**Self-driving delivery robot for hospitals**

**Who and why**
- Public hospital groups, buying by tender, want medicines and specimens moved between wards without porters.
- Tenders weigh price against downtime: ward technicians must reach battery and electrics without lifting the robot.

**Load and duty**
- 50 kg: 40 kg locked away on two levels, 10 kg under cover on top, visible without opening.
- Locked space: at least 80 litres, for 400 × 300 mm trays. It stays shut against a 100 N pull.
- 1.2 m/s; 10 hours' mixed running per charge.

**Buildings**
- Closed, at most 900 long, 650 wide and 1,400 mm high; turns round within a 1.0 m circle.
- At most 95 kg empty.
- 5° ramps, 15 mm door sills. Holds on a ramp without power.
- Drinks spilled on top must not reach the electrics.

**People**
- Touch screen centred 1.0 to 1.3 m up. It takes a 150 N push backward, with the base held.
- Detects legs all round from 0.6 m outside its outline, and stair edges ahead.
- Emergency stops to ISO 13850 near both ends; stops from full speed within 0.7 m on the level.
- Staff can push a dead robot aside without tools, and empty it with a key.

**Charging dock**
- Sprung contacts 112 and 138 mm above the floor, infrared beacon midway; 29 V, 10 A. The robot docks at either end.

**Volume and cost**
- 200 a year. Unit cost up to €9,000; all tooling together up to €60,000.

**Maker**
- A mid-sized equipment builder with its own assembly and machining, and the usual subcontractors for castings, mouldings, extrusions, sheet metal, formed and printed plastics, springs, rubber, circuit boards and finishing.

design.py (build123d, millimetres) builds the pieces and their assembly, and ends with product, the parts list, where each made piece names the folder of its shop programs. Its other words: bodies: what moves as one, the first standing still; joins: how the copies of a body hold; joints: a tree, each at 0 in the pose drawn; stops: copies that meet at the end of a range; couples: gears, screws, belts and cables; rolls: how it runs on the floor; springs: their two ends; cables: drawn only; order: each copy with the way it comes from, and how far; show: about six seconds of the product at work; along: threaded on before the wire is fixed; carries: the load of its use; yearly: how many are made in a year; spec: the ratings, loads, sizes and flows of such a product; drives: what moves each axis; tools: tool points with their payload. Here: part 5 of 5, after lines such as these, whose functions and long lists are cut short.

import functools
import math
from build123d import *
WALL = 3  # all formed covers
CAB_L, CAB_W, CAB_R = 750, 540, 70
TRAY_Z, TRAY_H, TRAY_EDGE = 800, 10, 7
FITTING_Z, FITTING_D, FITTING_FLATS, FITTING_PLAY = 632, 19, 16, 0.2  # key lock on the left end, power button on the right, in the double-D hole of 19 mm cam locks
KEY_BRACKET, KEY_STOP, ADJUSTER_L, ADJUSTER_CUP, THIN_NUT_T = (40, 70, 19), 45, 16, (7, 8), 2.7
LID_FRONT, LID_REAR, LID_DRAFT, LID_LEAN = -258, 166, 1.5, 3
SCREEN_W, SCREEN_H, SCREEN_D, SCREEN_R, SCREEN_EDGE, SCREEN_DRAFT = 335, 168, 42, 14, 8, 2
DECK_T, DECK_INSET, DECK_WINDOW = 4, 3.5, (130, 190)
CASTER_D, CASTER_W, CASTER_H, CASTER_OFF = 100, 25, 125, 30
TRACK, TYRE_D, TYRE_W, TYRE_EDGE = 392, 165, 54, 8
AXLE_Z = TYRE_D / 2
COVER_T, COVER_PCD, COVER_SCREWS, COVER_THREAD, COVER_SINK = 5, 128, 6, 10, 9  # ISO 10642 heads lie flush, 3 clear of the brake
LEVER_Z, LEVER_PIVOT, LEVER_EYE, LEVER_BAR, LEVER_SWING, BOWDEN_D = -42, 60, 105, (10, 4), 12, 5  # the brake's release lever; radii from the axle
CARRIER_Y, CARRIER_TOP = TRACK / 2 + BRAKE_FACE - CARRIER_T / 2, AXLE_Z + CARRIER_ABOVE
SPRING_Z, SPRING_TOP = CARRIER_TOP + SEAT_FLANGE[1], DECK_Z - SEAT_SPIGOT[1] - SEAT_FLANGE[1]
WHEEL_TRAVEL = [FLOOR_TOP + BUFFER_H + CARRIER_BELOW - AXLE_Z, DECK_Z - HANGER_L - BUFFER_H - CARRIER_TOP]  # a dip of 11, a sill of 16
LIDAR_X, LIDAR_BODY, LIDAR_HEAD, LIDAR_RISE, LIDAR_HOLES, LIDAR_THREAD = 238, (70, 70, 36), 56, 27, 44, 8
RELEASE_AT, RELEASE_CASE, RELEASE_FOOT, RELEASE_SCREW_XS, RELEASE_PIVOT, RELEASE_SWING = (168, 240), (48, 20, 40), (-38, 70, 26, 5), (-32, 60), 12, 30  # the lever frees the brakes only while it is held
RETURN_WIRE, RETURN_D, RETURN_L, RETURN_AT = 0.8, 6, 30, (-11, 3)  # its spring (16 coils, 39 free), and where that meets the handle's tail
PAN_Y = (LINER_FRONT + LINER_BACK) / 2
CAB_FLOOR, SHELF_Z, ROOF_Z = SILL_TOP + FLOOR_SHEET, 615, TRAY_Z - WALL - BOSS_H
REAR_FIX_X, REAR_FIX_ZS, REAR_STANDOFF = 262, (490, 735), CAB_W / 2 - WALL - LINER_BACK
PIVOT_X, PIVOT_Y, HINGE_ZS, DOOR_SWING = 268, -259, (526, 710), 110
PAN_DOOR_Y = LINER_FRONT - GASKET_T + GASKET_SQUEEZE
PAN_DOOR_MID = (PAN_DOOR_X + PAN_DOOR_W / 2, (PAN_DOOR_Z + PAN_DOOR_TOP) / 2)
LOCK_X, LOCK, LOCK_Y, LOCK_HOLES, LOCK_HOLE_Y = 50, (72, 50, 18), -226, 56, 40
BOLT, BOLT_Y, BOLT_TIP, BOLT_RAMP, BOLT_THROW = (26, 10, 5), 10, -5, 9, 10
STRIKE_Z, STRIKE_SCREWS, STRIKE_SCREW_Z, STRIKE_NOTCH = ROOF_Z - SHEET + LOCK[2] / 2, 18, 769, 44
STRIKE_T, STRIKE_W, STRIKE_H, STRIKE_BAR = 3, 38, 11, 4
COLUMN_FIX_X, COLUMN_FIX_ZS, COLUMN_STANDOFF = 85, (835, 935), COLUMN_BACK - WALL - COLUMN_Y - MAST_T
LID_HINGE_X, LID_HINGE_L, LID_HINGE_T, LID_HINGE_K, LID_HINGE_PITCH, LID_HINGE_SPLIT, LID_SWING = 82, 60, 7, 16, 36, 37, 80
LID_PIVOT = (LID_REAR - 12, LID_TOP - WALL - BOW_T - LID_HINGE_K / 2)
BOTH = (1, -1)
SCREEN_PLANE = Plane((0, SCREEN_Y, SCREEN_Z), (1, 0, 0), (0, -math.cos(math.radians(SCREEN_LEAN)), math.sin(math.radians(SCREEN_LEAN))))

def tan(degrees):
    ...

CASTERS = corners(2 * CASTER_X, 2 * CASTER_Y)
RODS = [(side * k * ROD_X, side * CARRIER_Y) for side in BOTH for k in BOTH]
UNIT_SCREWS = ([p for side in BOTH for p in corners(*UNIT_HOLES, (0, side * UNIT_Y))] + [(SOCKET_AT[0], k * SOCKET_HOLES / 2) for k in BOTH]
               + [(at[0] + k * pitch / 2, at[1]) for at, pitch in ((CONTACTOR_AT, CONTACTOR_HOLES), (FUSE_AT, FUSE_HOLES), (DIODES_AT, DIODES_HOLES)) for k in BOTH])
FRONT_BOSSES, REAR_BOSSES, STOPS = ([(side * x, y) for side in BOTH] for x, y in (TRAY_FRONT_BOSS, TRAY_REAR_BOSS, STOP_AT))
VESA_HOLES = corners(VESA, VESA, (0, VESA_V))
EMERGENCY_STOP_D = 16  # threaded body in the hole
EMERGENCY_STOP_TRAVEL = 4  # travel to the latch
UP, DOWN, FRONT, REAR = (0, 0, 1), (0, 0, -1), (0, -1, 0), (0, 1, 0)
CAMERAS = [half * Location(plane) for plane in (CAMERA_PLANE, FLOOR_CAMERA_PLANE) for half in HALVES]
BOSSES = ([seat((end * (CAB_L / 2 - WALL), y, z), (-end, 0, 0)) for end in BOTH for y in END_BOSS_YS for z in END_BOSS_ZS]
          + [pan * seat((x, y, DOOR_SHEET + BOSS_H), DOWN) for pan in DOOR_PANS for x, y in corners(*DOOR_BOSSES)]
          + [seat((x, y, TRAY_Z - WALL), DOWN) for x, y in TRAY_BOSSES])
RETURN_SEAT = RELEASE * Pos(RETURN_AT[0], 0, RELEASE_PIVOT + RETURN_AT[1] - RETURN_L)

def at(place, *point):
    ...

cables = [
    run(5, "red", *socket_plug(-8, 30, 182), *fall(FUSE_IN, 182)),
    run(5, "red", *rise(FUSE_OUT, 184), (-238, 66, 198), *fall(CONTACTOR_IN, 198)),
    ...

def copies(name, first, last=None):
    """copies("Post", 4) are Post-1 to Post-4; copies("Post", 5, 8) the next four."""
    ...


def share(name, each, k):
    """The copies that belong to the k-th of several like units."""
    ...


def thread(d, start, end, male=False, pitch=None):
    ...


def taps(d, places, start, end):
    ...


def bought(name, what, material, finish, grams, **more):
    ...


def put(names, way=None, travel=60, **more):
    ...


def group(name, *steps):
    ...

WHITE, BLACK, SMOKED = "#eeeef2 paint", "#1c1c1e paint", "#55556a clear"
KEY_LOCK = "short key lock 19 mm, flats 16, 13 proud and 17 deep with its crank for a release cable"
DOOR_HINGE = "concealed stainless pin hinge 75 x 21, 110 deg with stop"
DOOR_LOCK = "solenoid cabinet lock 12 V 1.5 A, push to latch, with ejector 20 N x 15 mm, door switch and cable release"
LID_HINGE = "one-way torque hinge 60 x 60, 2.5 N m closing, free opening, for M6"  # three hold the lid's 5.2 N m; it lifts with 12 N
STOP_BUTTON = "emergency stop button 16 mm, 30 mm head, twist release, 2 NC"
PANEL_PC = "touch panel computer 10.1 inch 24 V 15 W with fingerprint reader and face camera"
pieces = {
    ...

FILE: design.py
    **bought("Key lock", KEY_LOCK, "zinc", "chrome", 52, threads=[thread(FITTING_D, (0, 0, 0), (0, 0, -12), True, 1)]), **bought("Key crank", KEY_LOCK, "zinc steel", "zinc steel", 3),
    **bought("Cable adjuster", "Bowden cable adjusting screw M5 x 16 for a 4 mm sheath", "brass", "nickel", 4, threads=[thread(5, (0, 0, 0), (0, 0, -ADJUSTER_L), True)]),
    **bought("Fitting nut", "panel nut M19 x 1", "brass", "nickel", 4, threads=[thread(FITTING_D, (0, 0, 0), (0, 0, 3), False, 1)]),
    **{key: value for name, length, grams in (("Rear standoff", REAR_STANDOFF, 11), ("Column standoff", COLUMN_STANDOFF, 10)) for key, value in bought(
        name, f"hexagon standoff M5 x {length:g}, female-female, 8 across flats", "aluminium", "aluminium", grams, threads=[thread(5, (0, 0, 0), (0, 0, 14)), thread(5, (0, 0, length), (0, 0, length - 14))]).items()},
    **bought("Door hinge frame", DOOR_HINGE, "stainless steel", "stainless steel", 60), **bought("Door hinge leaf", DOOR_HINGE, "stainless steel", "stainless steel", 46),
    **bought("Door lock", DOOR_LOCK, "zinc steel", "zinc steel", 160, threads=taps(4, [(k * LOCK_HOLES / 2, LOCK_HOLE_Y) for k in BOTH], -LOCK[2] / 2, LOCK[2] / 2)), **bought("Lock bolt", DOOR_LOCK, "steel", "steel", 9),
    **bought("Strike", "strike for the solenoid cabinet lock", "steel", "zinc steel", 27, threads=[
        thread(3, (k * STRIKE_SCREWS / 2, PAN_DOOR_Y - LOCK_Y, STRIKE_SCREW_Z - STRIKE_Z), (k * STRIKE_SCREWS / 2, PAN_DOOR_Y - LOCK_Y + STRIKE_T, STRIKE_SCREW_Z - STRIKE_Z)) for k in BOTH]),

    **bought("Stop button", STOP_BUTTON, "pa6", "yellow plastic", 5, threads=[thread(EMERGENCY_STOP_D, (0, 0, -9.5), (0, 0, -0.5), True, 1)]), **bought("Stop head", STOP_BUTTON, "pa6", "red plastic", 6),
    **bought("Stop nut", STOP_BUTTON, "pa6", "grey plastic", 1.5, threads=[thread(EMERGENCY_STOP_D, (0, 0, -5.9), (0, 0, -2), False, 1)]), **bought("Stop contacts", STOP_BUTTON, "pa6", "grey plastic", 5),
    **bought("Speaker", "voice prompt speaker 8 ohm 2 W, 50 round, 16 deep", "steel", "black plastic", 30),
    **bought("Lid hinge fixed leaf", LID_HINGE, "zinc die-cast", BLACK, 125), **bought("Lid hinge moving leaf", LID_HINGE, "zinc die-cast", BLACK, 83),
    **bought("Neck camera", "bullet camera 14 x 30, USB 5 V 1 W", "aluminium", "#101012 plastic", 15),
    **bought("Screen", PANEL_PC, "glass and aluminium", "#18181b plastic", 1100, threads=taps(4, VESA_HOLES, WALL - SCREEN_D, WALL - SCREEN_D + 8)),
    **bought("Fingerprint reader", PANEL_PC, "glass", "#c8c8d4 plastic", 6), **bought("Face camera", PANEL_PC, "glass", "#3a3a40 plastic", 2),
}

SIDES, DOOR_SIDES = ((1, "far", 1), (2, "near", -1)), ((1, "right", 1), (2, "left", -1))
bodies, joins, joints, stops, drives, couples = {"frame": ["Floor plate-1"]}, [], [], [], [], []

# The chassis is MIG welded, the doors' braces TIG welded; cleats, lugs, bosses, tongues, ledge, curb, collar, rims and band are solvent bonded,
# the printed pieces, the key's bracket, the rear wall's foot and the lid's bow with a flexible adhesive.
# The cabinet is spot welded, then its seams and the pans' corners are TIG welded shut; the corners are drawn open
joins += [[name, "Floor plate-1", "weld"] for name in ["Bridge-1"] + copies("Beam", 2) + copies("Caster bracket", 2)]
joins += [[f"Beam-{k}", name, "weld"] for k in (1, 2) for name in ("Bridge-1", f"Caster bracket-{k}")]
joins += [[pan, wall, "weld"] for pan in ("Cabinet floor-1", "Shelf-1", "Cabinet roof-1") for wall in ("Liner-1", "Back wall-1")] + [["Back wall-1", "Liner-1", "weld"]]
joins += [[jamb, sheet, "weld"] for jamb in copies("Jamb", 2) for sheet in ("Liner-1", "Cabinet floor-1", "Cabinet roof-1")] + [[f"Door brace-{k}", f"Door pan-{k}", "weld"] for k in (1, 2)]
CLINCHED = {"Bridge-1": copies("Unit nut", len(UNIT_SCREWS)) + copies("Board post", 4) + copies("Block nut", 3, 4) + copies("Caster stud", 9, 16), "Battery sled-1": copies("Battery stud", 4) + copies("Block nut", 2),
            "Back wall-1": copies("Board post", 5, 8) + copies("Wall stud", 12), "Cabinet roof-1": copies("Roof nut", 4), **{f"Caster bracket-{k}": share("Caster stud", 4, k) for k in (1, 2)},
            "Floor plate-1": copies("Sled nut", 2), **{f"{sheet}-{k}": share(nut, 4, k) for sheet, nut in (("Jamb", "Jamb nut"), ("Door pan", "Leaf nut")) for k in (1, 2)}}
joins += [[name, sheet, "press"] for sheet, names in CLINCHED.items() for name in names]
BONDED = {**{f"Skirt-{k}": share("Cleat", 4, k) + share("Lug", 2, k) + [f"Camera pod-{k}"] for k in (1, 2)},
          **{f"Side panel-{k}": share("Cleat", 2, k + 4) + share("Cleat", 2, k + 8) + share("Tongue", 2, k) for k in (1, 2)},
          **{f"End shell-{k}": share("Boss", 4, k) + [f"Camera saddle-{k}"] for k in (1, 2)}, "Neck-1": copies("Cleat", 13, 16) + ["Neck camera-1"],
          "Door skin-1": copies("Boss", 9, 12), "Door skin-2": copies("Boss", 13, 16), "Tray-1": copies("Boss", 17, len(BOSSES)) + ["Lid switch-1", "Ledge-1", "Mast curb-1"], "Door pan-1": ["Door strip-1"], "Door pan-2": ["Door strip-2"],
          "Shoulder-1": ["Light band-1", "Trunk collar-1"], "Light band-1": ["LED strip-1"] + copies("Slot rim", 2), "Slot liner-1": copies("Slot rim", 2), "Rear wall-1": ["Tray-1", "Mast curb-1"], "Key bracket-1": ["End shell-2"],
          "Liner-1": ["Gasket-1"], "Column cover-1": ["Speaker-1"], "Lid-1": ["Lid tab-1", "Lid bow-1"], "Lid tab-1": ["Lid magnet-1"],
          "Deck-1": copies("Cable clip", 4) + copies("Cable clip", 10, 12), "Cabinet roof-1": copies("Cable clip", 5, 6), "Back wall-1": ["Cable clip-7"], "Mast-1": copies("Cable clip", 8, 9)}
joins += [[name, base, "glue"] for base, names in BONDED.items() for name in names]
joins += [[name, "Screen-1", "glue"] for name in ("Fingerprint reader-1", "Face camera-1")]  # they come fitted in the panel computer
joins += [[name, sheet, "snap"] for k, sheet in ((1, "Shelf-1"), (2, "Cabinet roof-1")) for name in share("Hole plug", 4, k)]

bodies["release"] = ["Release handle-1"]
joints.append({"name": "release", "type": "hinge", "on": "frame", "moves": "release", "at": [*RELEASE_AT, TRAY_Z + RELEASE_PIVOT], "axis": FRONT, "range": [0, RELEASE_SWING]})
springs = [{"copy": "Release spring-1", "from": ["frame", at(RETURN_SEAT, 0, 0, 0)], "to": ["release", at(RETURN_SEAT, 0, 0, RETURN_L)]}]
stops += [{"joint": "release", "at": angle, "between": ["Release handle-1", "Release case-1"]} for angle in (0, RELEASE_SWING)]

# The motors stop the robot at 1 m/s2. Then, and on 5 deg, all four casters stay down, even with the rated load in one half of the cabinet
for k, side, sign in SIDES:
    slider, wheel, lever = f"{side} carrier", f"{side} wheel", f"{side} brake lever"
    bodies[slider] = [f"{name}-{k}" for name in ("Wheel carrier", "Damper body", "Clamp cap", "Axle", "Key", "Stator", "Encoder reader", "Brake")] + share("Ball bush", 2, k + 2) + [
        copy for name, each in (("Ball bush", 2), ("Bush spacer", 2), ("Bush circlip", 2), ("Spring seat", 2), ("Clamp screw", 4), ("Bearing inner ring", 2), ("Brake screw", 3)) for copy in share(name, each, k)]
    bodies[wheel] = [f"{name}-{k}" for name in ("Hub", "Magnet ring", "Encoder ring", "Tyre", "Hub cover", "Shaft seal", "Brake disc")] + share("Bearing outer ring", 2, k) + share("Cover screw", COVER_SCREWS, k)
    bodies[lever] = [f"Brake lever-{k}"]
    joins += [[name, f"Wheel carrier-{k}", "snap"] for name in share("Bush circlip", 2, k)] + [[f"Stator-{k}", f"Axle-{k}", "press"]]
    springs += [{"copy": f"Wheel spring-{n}", "from": [slider, [*RODS[n - 1], SPRING_Z]], "to": ["frame", [*RODS[n - 1], SPRING_TOP]]} for n in (2 * k - 1, 2 * k)]
    joins += [[f"Bearing outer ring-{2 * k - 1}", f"Hub-{k}", "press"], [f"Bearing outer ring-{2 * k}", f"Hub cover-{k}", "press"], [f"Shaft seal-{k}", f"Hub cover-{k}", "press"]]
    joins += [[f"{a}-{k}", f"{b}-{k}", "glue"] for a, b in (("Magnet ring", "Hub"), ("Encoder ring", "Hub"), ("Tyre", "Hub"), ("Encoder reader", "Stator"))]
    joints += [{"name": slider, "type": "slide", "on": "frame", "moves": slider, "at": [0, sign * CARRIER_Y, AXLE_Z], "axis": UP, "range": WHEEL_TRAVEL},
               {"name": wheel, "type": "hinge", "on": slider, "moves": wheel, "at": [0, sign * TRACK / 2, AXLE_Z], "axis": REAR},
               {"name": lever, "type": "hinge", "on": slider, "moves": lever, "at": [0, sign * (TRACK / 2 + LEVER_Z), AXLE_Z + LEVER_PIVOT], "axis": [sign, 0, 0], "range": [0, LEVER_SWING]}]
    stops += [{"joint": slider, "at": end, "between": [f"Wheel carrier-{k}", f"Buffer-{n}"]} for end, n in zip(WHEEL_TRAVEL, (k, k + 2))]
    stops += [{"joint": lever, "at": angle, "between": [f"Brake lever-{k}", f"Brake-{k}"]} for angle in (0, LEVER_SWING)]
    couples.append({"follows": lever, "drive": "release", "ratio": LEVER_SWING / RELEASE_SWING, "between": [f"Brake lever-{k}", "Release handle-1"], "cable": True})
    drives.append({"joint": wheel, "by": [f"Stator-{k}", f"Magnet ring-{k}"], "rated": 7, "peak": 18, "speed": 834, "brake": True})  # direct drive: 139 rpm, 1.2 m/s; loaded it climbs 5 deg with 5.8 N m, a 15 mm step with 17

for k, (x, y) in enumerate(CASTERS, 1):
    bodies |= {f"fork {k}": [f"Caster fork-{k}"], f"caster {k}": [f"Caster wheel-{k}"]}
    joints += [{"name": f"swivel {k}", "type": "hinge", "on": "frame", "moves": f"fork {k}", "at": [x, y, CASTER_H], "axis": UP},
               {"name": f"caster {k}", "type": "hinge", "on": f"fork {k}", "moves": f"caster {k}", "at": [x + CASTER_OFF, y, CASTER_D / 2], "axis": REAR}]

for k, side, sign in DOOR_SIDES:
    door, bolt = f"{side} door", f"{side} bolt"
    bodies[door] = [f"{name}-{k}" for name in ("Door skin", "Door pan", "Door brace", "Door strip", "Strike")] + share("Door hinge leaf", 2, k) + share("Leaf nut", 4, k) + share("Leaf screw", 4, k) + share(
        "Strike screw", 2, k) + share("Boss", 4, k + 2) + share("Boss screw", 4, k + 2)
    bodies[bolt] = [f"Lock bolt-{k}"]
    joints += [{"name": bolt, "type": "slide", "on": "frame", "moves": bolt, "at": [sign * LOCK_X, LOCK_Y + BOLT_Y, STRIKE_Z], "axis": [sign, 0, 0], "range": [0, BOLT_THROW]},
               {"name": door, "type": "hinge", "on": "frame", "moves": door, "at": [sign * PIVOT_X, PIVOT_Y, PAN_DOOR_MID[1]], "axis": [0, 0, sign], "range": [0, DOOR_SWING],
                "after": {bolt: BOLT_THROW}, "holds_by": [f"Lock bolt-{k}", f"Strike-{k}"]}]
    stops += [{"joint": door, "at": DOOR_SWING, "between": [f"Door hinge leaf-{n}", f"Door hinge frame-{n}"]} for n in (2 * k - 1, 2 * k)]
    bodies[f"{side} stop"] = [f"Stop head-{k}"]
    joints.append({"name": f"{side} stop", "type": "slide", "on": "frame", "moves": f"{side} stop", "at": [*STOPS[k - 1], TRAY_Z], "axis": DOWN, "range": [0, EMERGENCY_STOP_TRAVEL], "holds_by": [f"Stop button-{k}", f"Stop head-{k}"]})
    drives.append({"joint": bolt, "by": [f"Door lock-{k}", f"Lock bolt-{k}"], "rated": 12, "peak": 20, "speed": 200})

bodies["lid"] = ["Lid-1", "Lid tab-1", "Lid magnet-1", "Lid bow-1"] + copies("Lid hinge moving leaf", 3) + copies("Bow screw", 6)
joints += [{"name": "lid", "type": "hinge", "on": "frame", "moves": "lid", "at": [0, *LID_PIVOT], "axis": [-1, 0, 0], "range": [0, LID_SWING], "holds_by": ["Lid hinge fixed leaf-1", "Lid hinge moving leaf-1"]}]
stops += [{"joint": "lid", "at": 0, "between": ["Lid tab-1", "Tray-1"]}, {"joint": "lid", "at": LID_SWING, "between": ["Lid bow-1", "Hinge rail-1"]}]


def caster(k):
    return put([f"Caster {part}-{k}" for part in ("plate", "fork", "wheel")], DOWN, 135)


def caster_nuts(k):
    return [put([f"Caster nut-{4 * k - 4 + n}" for n in nuts], path=[[0, 0, -13], [0, y, 0], [0, 0, -125]]) for nuts, y in (((1, 3), -12), ((2, 4), 12))]


def suspension(k, side, sign):
    """The carrier is fitted out at the bench and lowered over its rods; the deck closes the springs."""
    out, inward = (0, sign, 0), (0, -sign, 0)
    return [group(f"{side} slide", put(f"Wheel carrier-{k}"), put(share("Bush circlip", 2, k), DOWN, 10),
                  *[put(share(name, 2, n), UP, 110) for name, n in (("Ball bush", k), ("Bush spacer", k), ("Ball bush", k + 2), ("Spring seat", k))], put([f"Damper body-{k}", f"Damper rod-{k}"], UP, 20),
                  put([f"Brake-{k}", f"Brake disc-{k}", f"Brake lever-{k}"], out, 20), put(share("Brake screw", 3, k), inward, 55)),
            put(share("Guide rod", 2, k), UP, 220), put(share("Rod screw", 2, k), DOWN, 30), put(f"@{side} slide", UP, 230), put(share("Wheel spring", 2, k), UP, 100), put(share("Spring seat", 2, k + 2), UP, 30)]


def lidar_unit(k, sign):
    """It goes in from the base's open end and up through the deck; for service the skirt comes off, and at the right end the battery comes out first."""
    out = (sign, 0, 0)
    return [group(f"lidar {k}", put(f"Lidar-{k}"), put(f"Lidar bracket-{k}", out, 10), put(share("Lidar screw", 2, k), out, 20)),
            put(f"@lidar {k}", path=[[0, 0, -DECK_T - LIDAR_RISE - 2], [sign * 160, 0, 0]]), put(share("Bracket screw", 2, k), out, 100)]


def hub_motor(k, side, sign):
    """Hub and cover are warmed to go over the bearings. The wheel goes in from the side, and is clamped from below."""
    out, inward = (0, sign, 0), (0, -sign, 0)
    return [group(f"{side} rotor", put(f"Hub-{k}"), put(f"Encoder ring-{k}", inward), put(f"Magnet ring-{k}", inward), put(f"Tyre-{k}", inward, 70)),
            group(f"{side} cover", put(f"Hub cover-{k}"), put(f"Shaft seal-{k}", inward, 20)),
            group(f"{side} motor", put(f"Axle-{k}"), put(f"Key-{k}", DOWN, 15), put(f"Stator-{k}", out, 70), put(f"Encoder reader-{k}", out, 40),
                  put([f"Bearing inner ring-{2 * k - 1}", f"Bearing outer ring-{2 * k - 1}"], out, 20), put([f"Bearing inner ring-{2 * k}", f"Bearing outer ring-{2 * k}"], inward, 85),
                  put(f"@{side} rotor", out, 80), put(f"@{side} cover", inward, 90), put(share("Cover screw", COVER_SCREWS, k), inward, 90)),
            put(f"@{side} motor", out, 140), put(f"Clamp cap-{k}", DOWN, 80), put(share("Clamp screw", 4, k), DOWN, 80)]


def base_end(k, sign):
    """Each terminal lies between two nuts, so that no plastic is in the joint that carries the current."""
    out, inward = (sign, 0, 0), (-sign, 0, 0)
    return [group(f"contacts {k}", put(f"Contact block-{k}"), put(f"Dock eye-{k}", out, 45), put(f"Eye nut-{k}", out, 20), put(share("Charging contact", 2, k), out, 30), put(share("Contact stud", 2, k), inward, 45),
                  put(share("Contact nut", 2, k), inward, 20), put(share("Ring terminal", 2, k), inward, 20), put(share("Contact nut", 2, k + 2), inward, 20)),
            put(f"@contacts {k}", out, 80), put(share("Block screw", 2, k), out, 60)]


def camera_unit(k, holder):
    down, back = (Vector(at(CAMERAS[k - 1], *way)) - CAMERAS[k - 1].position for way in ((0, -1, 0), (0, 0, -1)))
    return group(f"camera {k}", put(holder), put(f"Depth camera-{k}", down, 50), put(share("Camera screw", 2, k), back, 30))


def skirt_end(k, sign):
    """Its camera is plugged in first. Its studs slide into the floor plate's slots, and two screws go in through the lidar slot, with the robot on its wheels."""
    out, inward = (sign, 0, 0), (-sign, 0, 0)
    return [camera_unit(k, f"Camera pod-{k}"),
            group(f"skirt {k}", put(f"Skirt-{k}"), put(f"@camera {k}", inward, 220), put(share("Lug", 2, k), inward, 30), put(share("Cleat", 4, k), DOWN, 30), put(share("Slide stud", 4, k), DOWN, 25)),
            put(f"@skirt {k}", out, 230), put(share("Skirt screw", 2, k), out, 220)]


def side_cover(k, side, sign):
    return [group(f"{side} panel", put(f"Side panel-{k}"), put(BONDED[f"Side panel-{k}"], (0, -sign, 0), 30)), put(f"@{side} panel", (0, sign, 0), 60), put(share("Cleat screw", 2, k), DOWN, 25)]


def from_inside(names, *moves):
    """Screws that are driven inside the cabinet, and come in by its opening."""
    return put(names, path=[*moves, [0, -CAB_W, 0]])


def cabinet_end(k, sign, fitting, *behind):
    out, inward = (sign, 0, 0), (-sign, 0, 0)
    return [camera_unit(k + 2, f"Camera saddle-{k}"),
            group(f"end {k}", put(f"End shell-{k}"), put(share("Boss", 4, k), inward, 100), put(f"@camera {k + 2}", inward, 100), put(fitting, out, 30), *[put(name, inward, 100) for name in behind]),
            put(f"@end {k}", out, 110), from_inside(share("Boss screw", 4, k), [-sign * 150, 0, 0])]


def door(k, side, sign):
    """The pan is hung by its hinges' feet, from the front. The skin is bonded on last, with the door shut, so that its gaps come out even."""
    out, inward = (sign, 0, 0), (-sign, 0, 0)
    return [group(f"{side} pan", put(f"Door pan-{k}"), put(CLINCHED[f"Door pan-{k}"], path=[[-sign * 10, 0, 0], [0, -40, 0]]), put(f"Door brace-{k}", FRONT, 30), put(f"Door strip-{k}", inward, 20), put(f"Strike-{k}", REAR, 20),
                  put(share("Strike screw", 2, k), FRONT, 30), put(share("Boss", 4, k + 2), FRONT, 30), put(share("Boss screw", 4, k + 2), REAR, 30),
                  *[put([f"Door hinge frame-{n}", f"Door hinge leaf-{n}"], out, 30) for n in (2 * k - 1, 2 * k)], put(share("Leaf screw", 4, k), out, 30)),
            put(f"@{side} pan", FRONT, 80, aside={f"Lock bolt-{k}": [sign * BOLT_THROW, 0, 0]}), put(share("Hinge screw", 4, k), FRONT, 50), put(f"Door skin-{k}", FRONT, 70)]


FACING, BEHIND = SCREEN_PLANE.z_dir, -SCREEN_PLANE.z_dir
order = [
    group("bridge", put("Bridge-1"), put(copies("Unit nut", len(UNIT_SCREWS)) + copies("Board post", 4), DOWN, 110), put(copies("Block nut", 3, 4), path=[[10, 0, 0], [0, 0, -70]]), put(copies("Caster stud", 9, 16), UP, 30)),
    *[group(f"bracket {k}", put(f"Caster bracket-{k}"), put(CLINCHED[f"Caster bracket-{k}"], UP, 30)) for k in (1, 2)],
    group("chassis", put("Floor plate-1"), put(copies("Sled nut", 2), DOWN, 10), put(copies("Beam", 2), UP, 30), put("@bridge", UP, 110), put("@bracket 1", UP, 110), put("@bracket 2", UP, 110)), put("@chassis"),
    *[step for k in range(1, 5) for step in (caster(k), *caster_nuts(k))],
    put(copies("Buffer", 2), UP, 40), put(copies("Buffer screw", 2), DOWN, 25), *[step for unit in SIDES for step in suspension(*unit)],
    put(copies("Post", 4), UP, 220), put(copies("Post screw", 4), DOWN, 30), put(copies("Stud", 4), UP, 30),
    *base_end(2, -1),
    put([f"{name}-1" for name in ("Motor driver", "Computer", "Contactor", "Fuse holder", "Charge diodes", "Battery socket", "Power board")], UP, 180), put(copies("Unit screw", len(UNIT_SCREWS)) + share("Board screw", 4, 1), UP, 180),
    group("deck", put("Deck-1"), put(copies("Lidar hanger", 4), DOWN, 40), put(copies("Hanger screw", 8), UP, 45), put(BONDED["Deck-1"] + copies("Buffer hanger", 2), DOWN, 45), put(copies("Buffer screw", 3, 4), UP, 45),
          put(copies("Buffer", 3, 4), DOWN, 20), *[put([f"Camera socket-{k}", f"Camera plug-{k}"], DOWN, 80) for k in (1, 2)], put(copies("Socket screw", 4), DOWN, 80)),
    put("@deck", UP, 130), put(copies("Rod screw", 5, 8) + copies("Damper nut", 2), UP, 45), put(copies("Post", 5, 8), UP, 40),
    *[step for unit in SIDES for step in hub_motor(*unit)],
    put(copies("Spacer", 4), UP, 230), group("core", put("Slot liner-1"), put("Slot rim-1", (1, 0, 0), 210), put("Slot rim-2", (-1, 0, 0), 210)),
    group("shoulder", put("Shoulder-1"), put("Trunk collar-1", UP, 10), put("Light band-1", DOWN, 20), put("LED strip-1", DOWN, 30), put("@core", DOWN, 20)),
    put("@shoulder", UP, 220), put(copies("Shoulder screw", 4), UP, 90),
    put(copies("Sill", 2), UP, 40),
    group("roof", put("Cabinet roof-1"), put(copies("Roof nut", 4), UP, 10)), group("back", put("Back wall-1"), put(CLINCHED["Back wall-1"], FRONT, 20)),
    *[group(f"jamb {k}", put(f"Jamb-{k}"), put(CLINCHED[f"Jamb-{k}"], REAR, 40)) for k in (1, 2)],
    group("cabinet", put("Liner-1"), put("Cabinet floor-1", REAR, 460), put("@jamb 1", REAR, 460), put("@jamb 2", REAR, 460), put("Shelf-1", REAR, 460), put("@roof", UP, 60), put("@back", REAR, 40)),
    put("@cabinet", UP, 40), put(copies("Post screw", 5, 8), UP, 370), from_inside(copies("Hole plug", 4), [0, 0, 20]), from_inside(copies("Hole plug", 5, 8), [0, 0, -45]),
    put("Gasket-1", FRONT, 60), put(BONDED["Cabinet roof-1"], UP, 30),
    group("locks", put("Lock plate-1"), *[put([f"Door lock-{k}", f"Lock bolt-{k}"], UP, 30) for k in (1, 2)], put(copies("Lock screw", 4), DOWN, 20)),
    from_inside("@locks", [0, 12, 0], [0, 0, -70]), from_inside(copies("Roof screw", 4), [0, 0, -45]),
    group("mast", put("Mast-1"), put(BONDED["Mast-1"], REAR, 70)), put("@mast", REAR, 70), put(copies("Mast nut", 8), REAR, 80),
    group("adjuster", put("Cable adjuster-1"), put("Adjuster nut-1", DOWN, 20)), group("sheath stop", put("Key bracket-1"), put("@adjuster", UP, 20), put("Adjuster nut-2", path=[[0, 0, -15], [20, 0, 0]])),
    *cabinet_end(1, 1, "Power button-1", "Fitting nut-1"), *cabinet_end(2, -1, "Key lock-1", "@sheath stop", "Fitting nut-2", "Key crank-1"),
    group("tray", put("Tray-1"), put(BONDED["Tray-1"][:-2], DOWN, 20), put(BONDED["Tray-1"][-2:], UP, 10), *[put([f"Stop button-{k}", f"Stop head-{k}"], UP, 50) for k in (1, 2)], put(copies("Stop nut", 2), DOWN, 50), put(copies("Stop contacts", 2), DOWN, 30),
          put(["Release case-1", "Release handle-1", "Release spring-1"], UP, 60), put(copies("Release screw", 2), DOWN, 50)),
    put("@tray", UP, 270), from_inside(copies("Boss screw", 17, 18), [0, 0, -45]), put(copies("Boss screw", 19, 20), path=[[0, 0, -45], [0, 100, 0]]),
    put(["Lock board-1", "Cable clip-7"], REAR, 80), put(share("Board screw", 4, 2), REAR, 80), put(copies("Rear standoff", 4), REAR, 70), put("Rear shell-1", REAR, 80), put(copies("Rear screw", 4), REAR, 20),
    *[step for unit in DOOR_SIDES for step in door(*unit)],
    put("Rear wall-1", UP, 220), put(copies("Column standoff", 4), REAR, 90), put(copies("Wall screw", 4), FRONT, 30),
    group("tab", put("Lid tab-1"), put("Lid magnet-1", DOWN, 10)),
    group("lid", put("Lid-1"), put("@tab", (0, -tan(LID_LEAN), -1), 20), put("Lid bow-1", DOWN, 220),
          *[put([f"Lid hinge fixed leaf-{k}", f"Lid hinge moving leaf-{k}"], REAR, 50) for k in (1, 2, 3)], put(copies("Bow screw", 6), DOWN, 220),
          put("Hinge rail-1", REAR, 20), put(copies("Lid hinge screw", 6), FRONT, 25)),
    put("@lid", path=[[0, -12, 0], [0, 0, 250]]), put(copies("Rail screw", 4), REAR, 100),
    group("head", put("Neck-1"), put("Neck camera-1", FRONT, 40), put("Screen housing-1", FACING, 70), put(["Screen-1", "Fingerprint reader-1", "Face camera-1"], FACING, 60), put(copies("Screen screw", 4), BEHIND, 90),
          put(copies("Cleat", 13, 16), DOWN, 30)),
    put("@head", UP, 60), put(copies("Neck screw", 4), path=[[0, 0, -20], [0, 90, 0]]),
    group("column", put("Column cover-1"), put("Speaker-1", FRONT, 90)),
    put("@column", REAR, 100), put(copies("Column screw", 4), REAR, 20),
    *lidar_unit(1, 1), *lidar_unit(2, -1),  # before the battery, which reaches under the right one
    *base_end(1, 1)[:1],
    group("pack", put("Battery sled-1"), put(copies("Battery stud", 4), DOWN, 20), put(copies("Block nut", 2), (-1, 0, 0), 20), put("Battery-1", UP, 30),
          *[put(share("Battery nut", 2, k), path=[[0, 0, 20], [x, 0, 0]]) for k, x in ((1, 30), (2, -30))], *base_end(1, 1)[1:]),
    put("@pack", (1, 0, 0), 520), put(copies("Battery screw", 2), path=[[0, 0, 80], [80, 0, 0]]),
    *[step for unit in SIDES for step in side_cover(*unit)], *skirt_end(1, 1), *skirt_end(2, -1),  # the skirts are last on and first off: the right one for the battery, the left for fuse and electrics
]

product = {
    "name": "Indoor delivery robot, wide carrier",
    "yearly": 200,
    "pieces": pieces,
    "bodies": bodies,
    "joins": joins,
    "joints": joints,
    "stops": stops,
    "drives": drives,
    "couples": couples,
    "springs": springs,
    "rolls": {"along": [1, 0, 0], "wheels": [[f"{side} wheel", f"Tyre-{k}"] for k, side, _ in SIDES] + [[f"caster {k}", f"Caster wheel-{k}"] for k in range(1, 5)]},
    "tools": [{"on": "Cabinet floor-1", "at": [0, PAN_Y, SHELF_Z], "payload_kg": 50}],
    "carries": [{"on": ["Cabinet floor-1"], "newtons": 300}, {"on": ["Shelf-1"], "newtons": 100}, {"on": ["Tray-1"], "newtons": 100}],
    "cables": cables,
    "order": order,
    "show": [{"light": True, "seconds": 0.2}, {"move": {"roll": -700}, "seconds": 1.5},
             {"move": {"left bolt": BOLT_THROW, "right bolt": BOLT_THROW}, "seconds": 0.2}, {"move": {"left door": 100, "right door": 100, "lid": 75}, "seconds": 1.4},
             {"move": {"left door": 0, "right door": 0, "lid": 0}, "seconds": 1.2}, {"move": {"left bolt": 0, "right bolt": 0}, "seconds": 0.2},
             {"move": {"roll": -600, **{f"swivel {k}": 180 for k in range(1, 5)}}, "seconds": 0.6}, {"move": {"roll": 0}, "seconds": 1.2}],
    "spec": {"size": [None, None, 1245], "grams": 75300, "volts": 25.6, "watts": 97, "run_hours": 10,
             "loads": [{"on": "Screen housing-1", "newtons": 150, "way": REAR}]},  # a proof load for neck and mast, with the base held
}
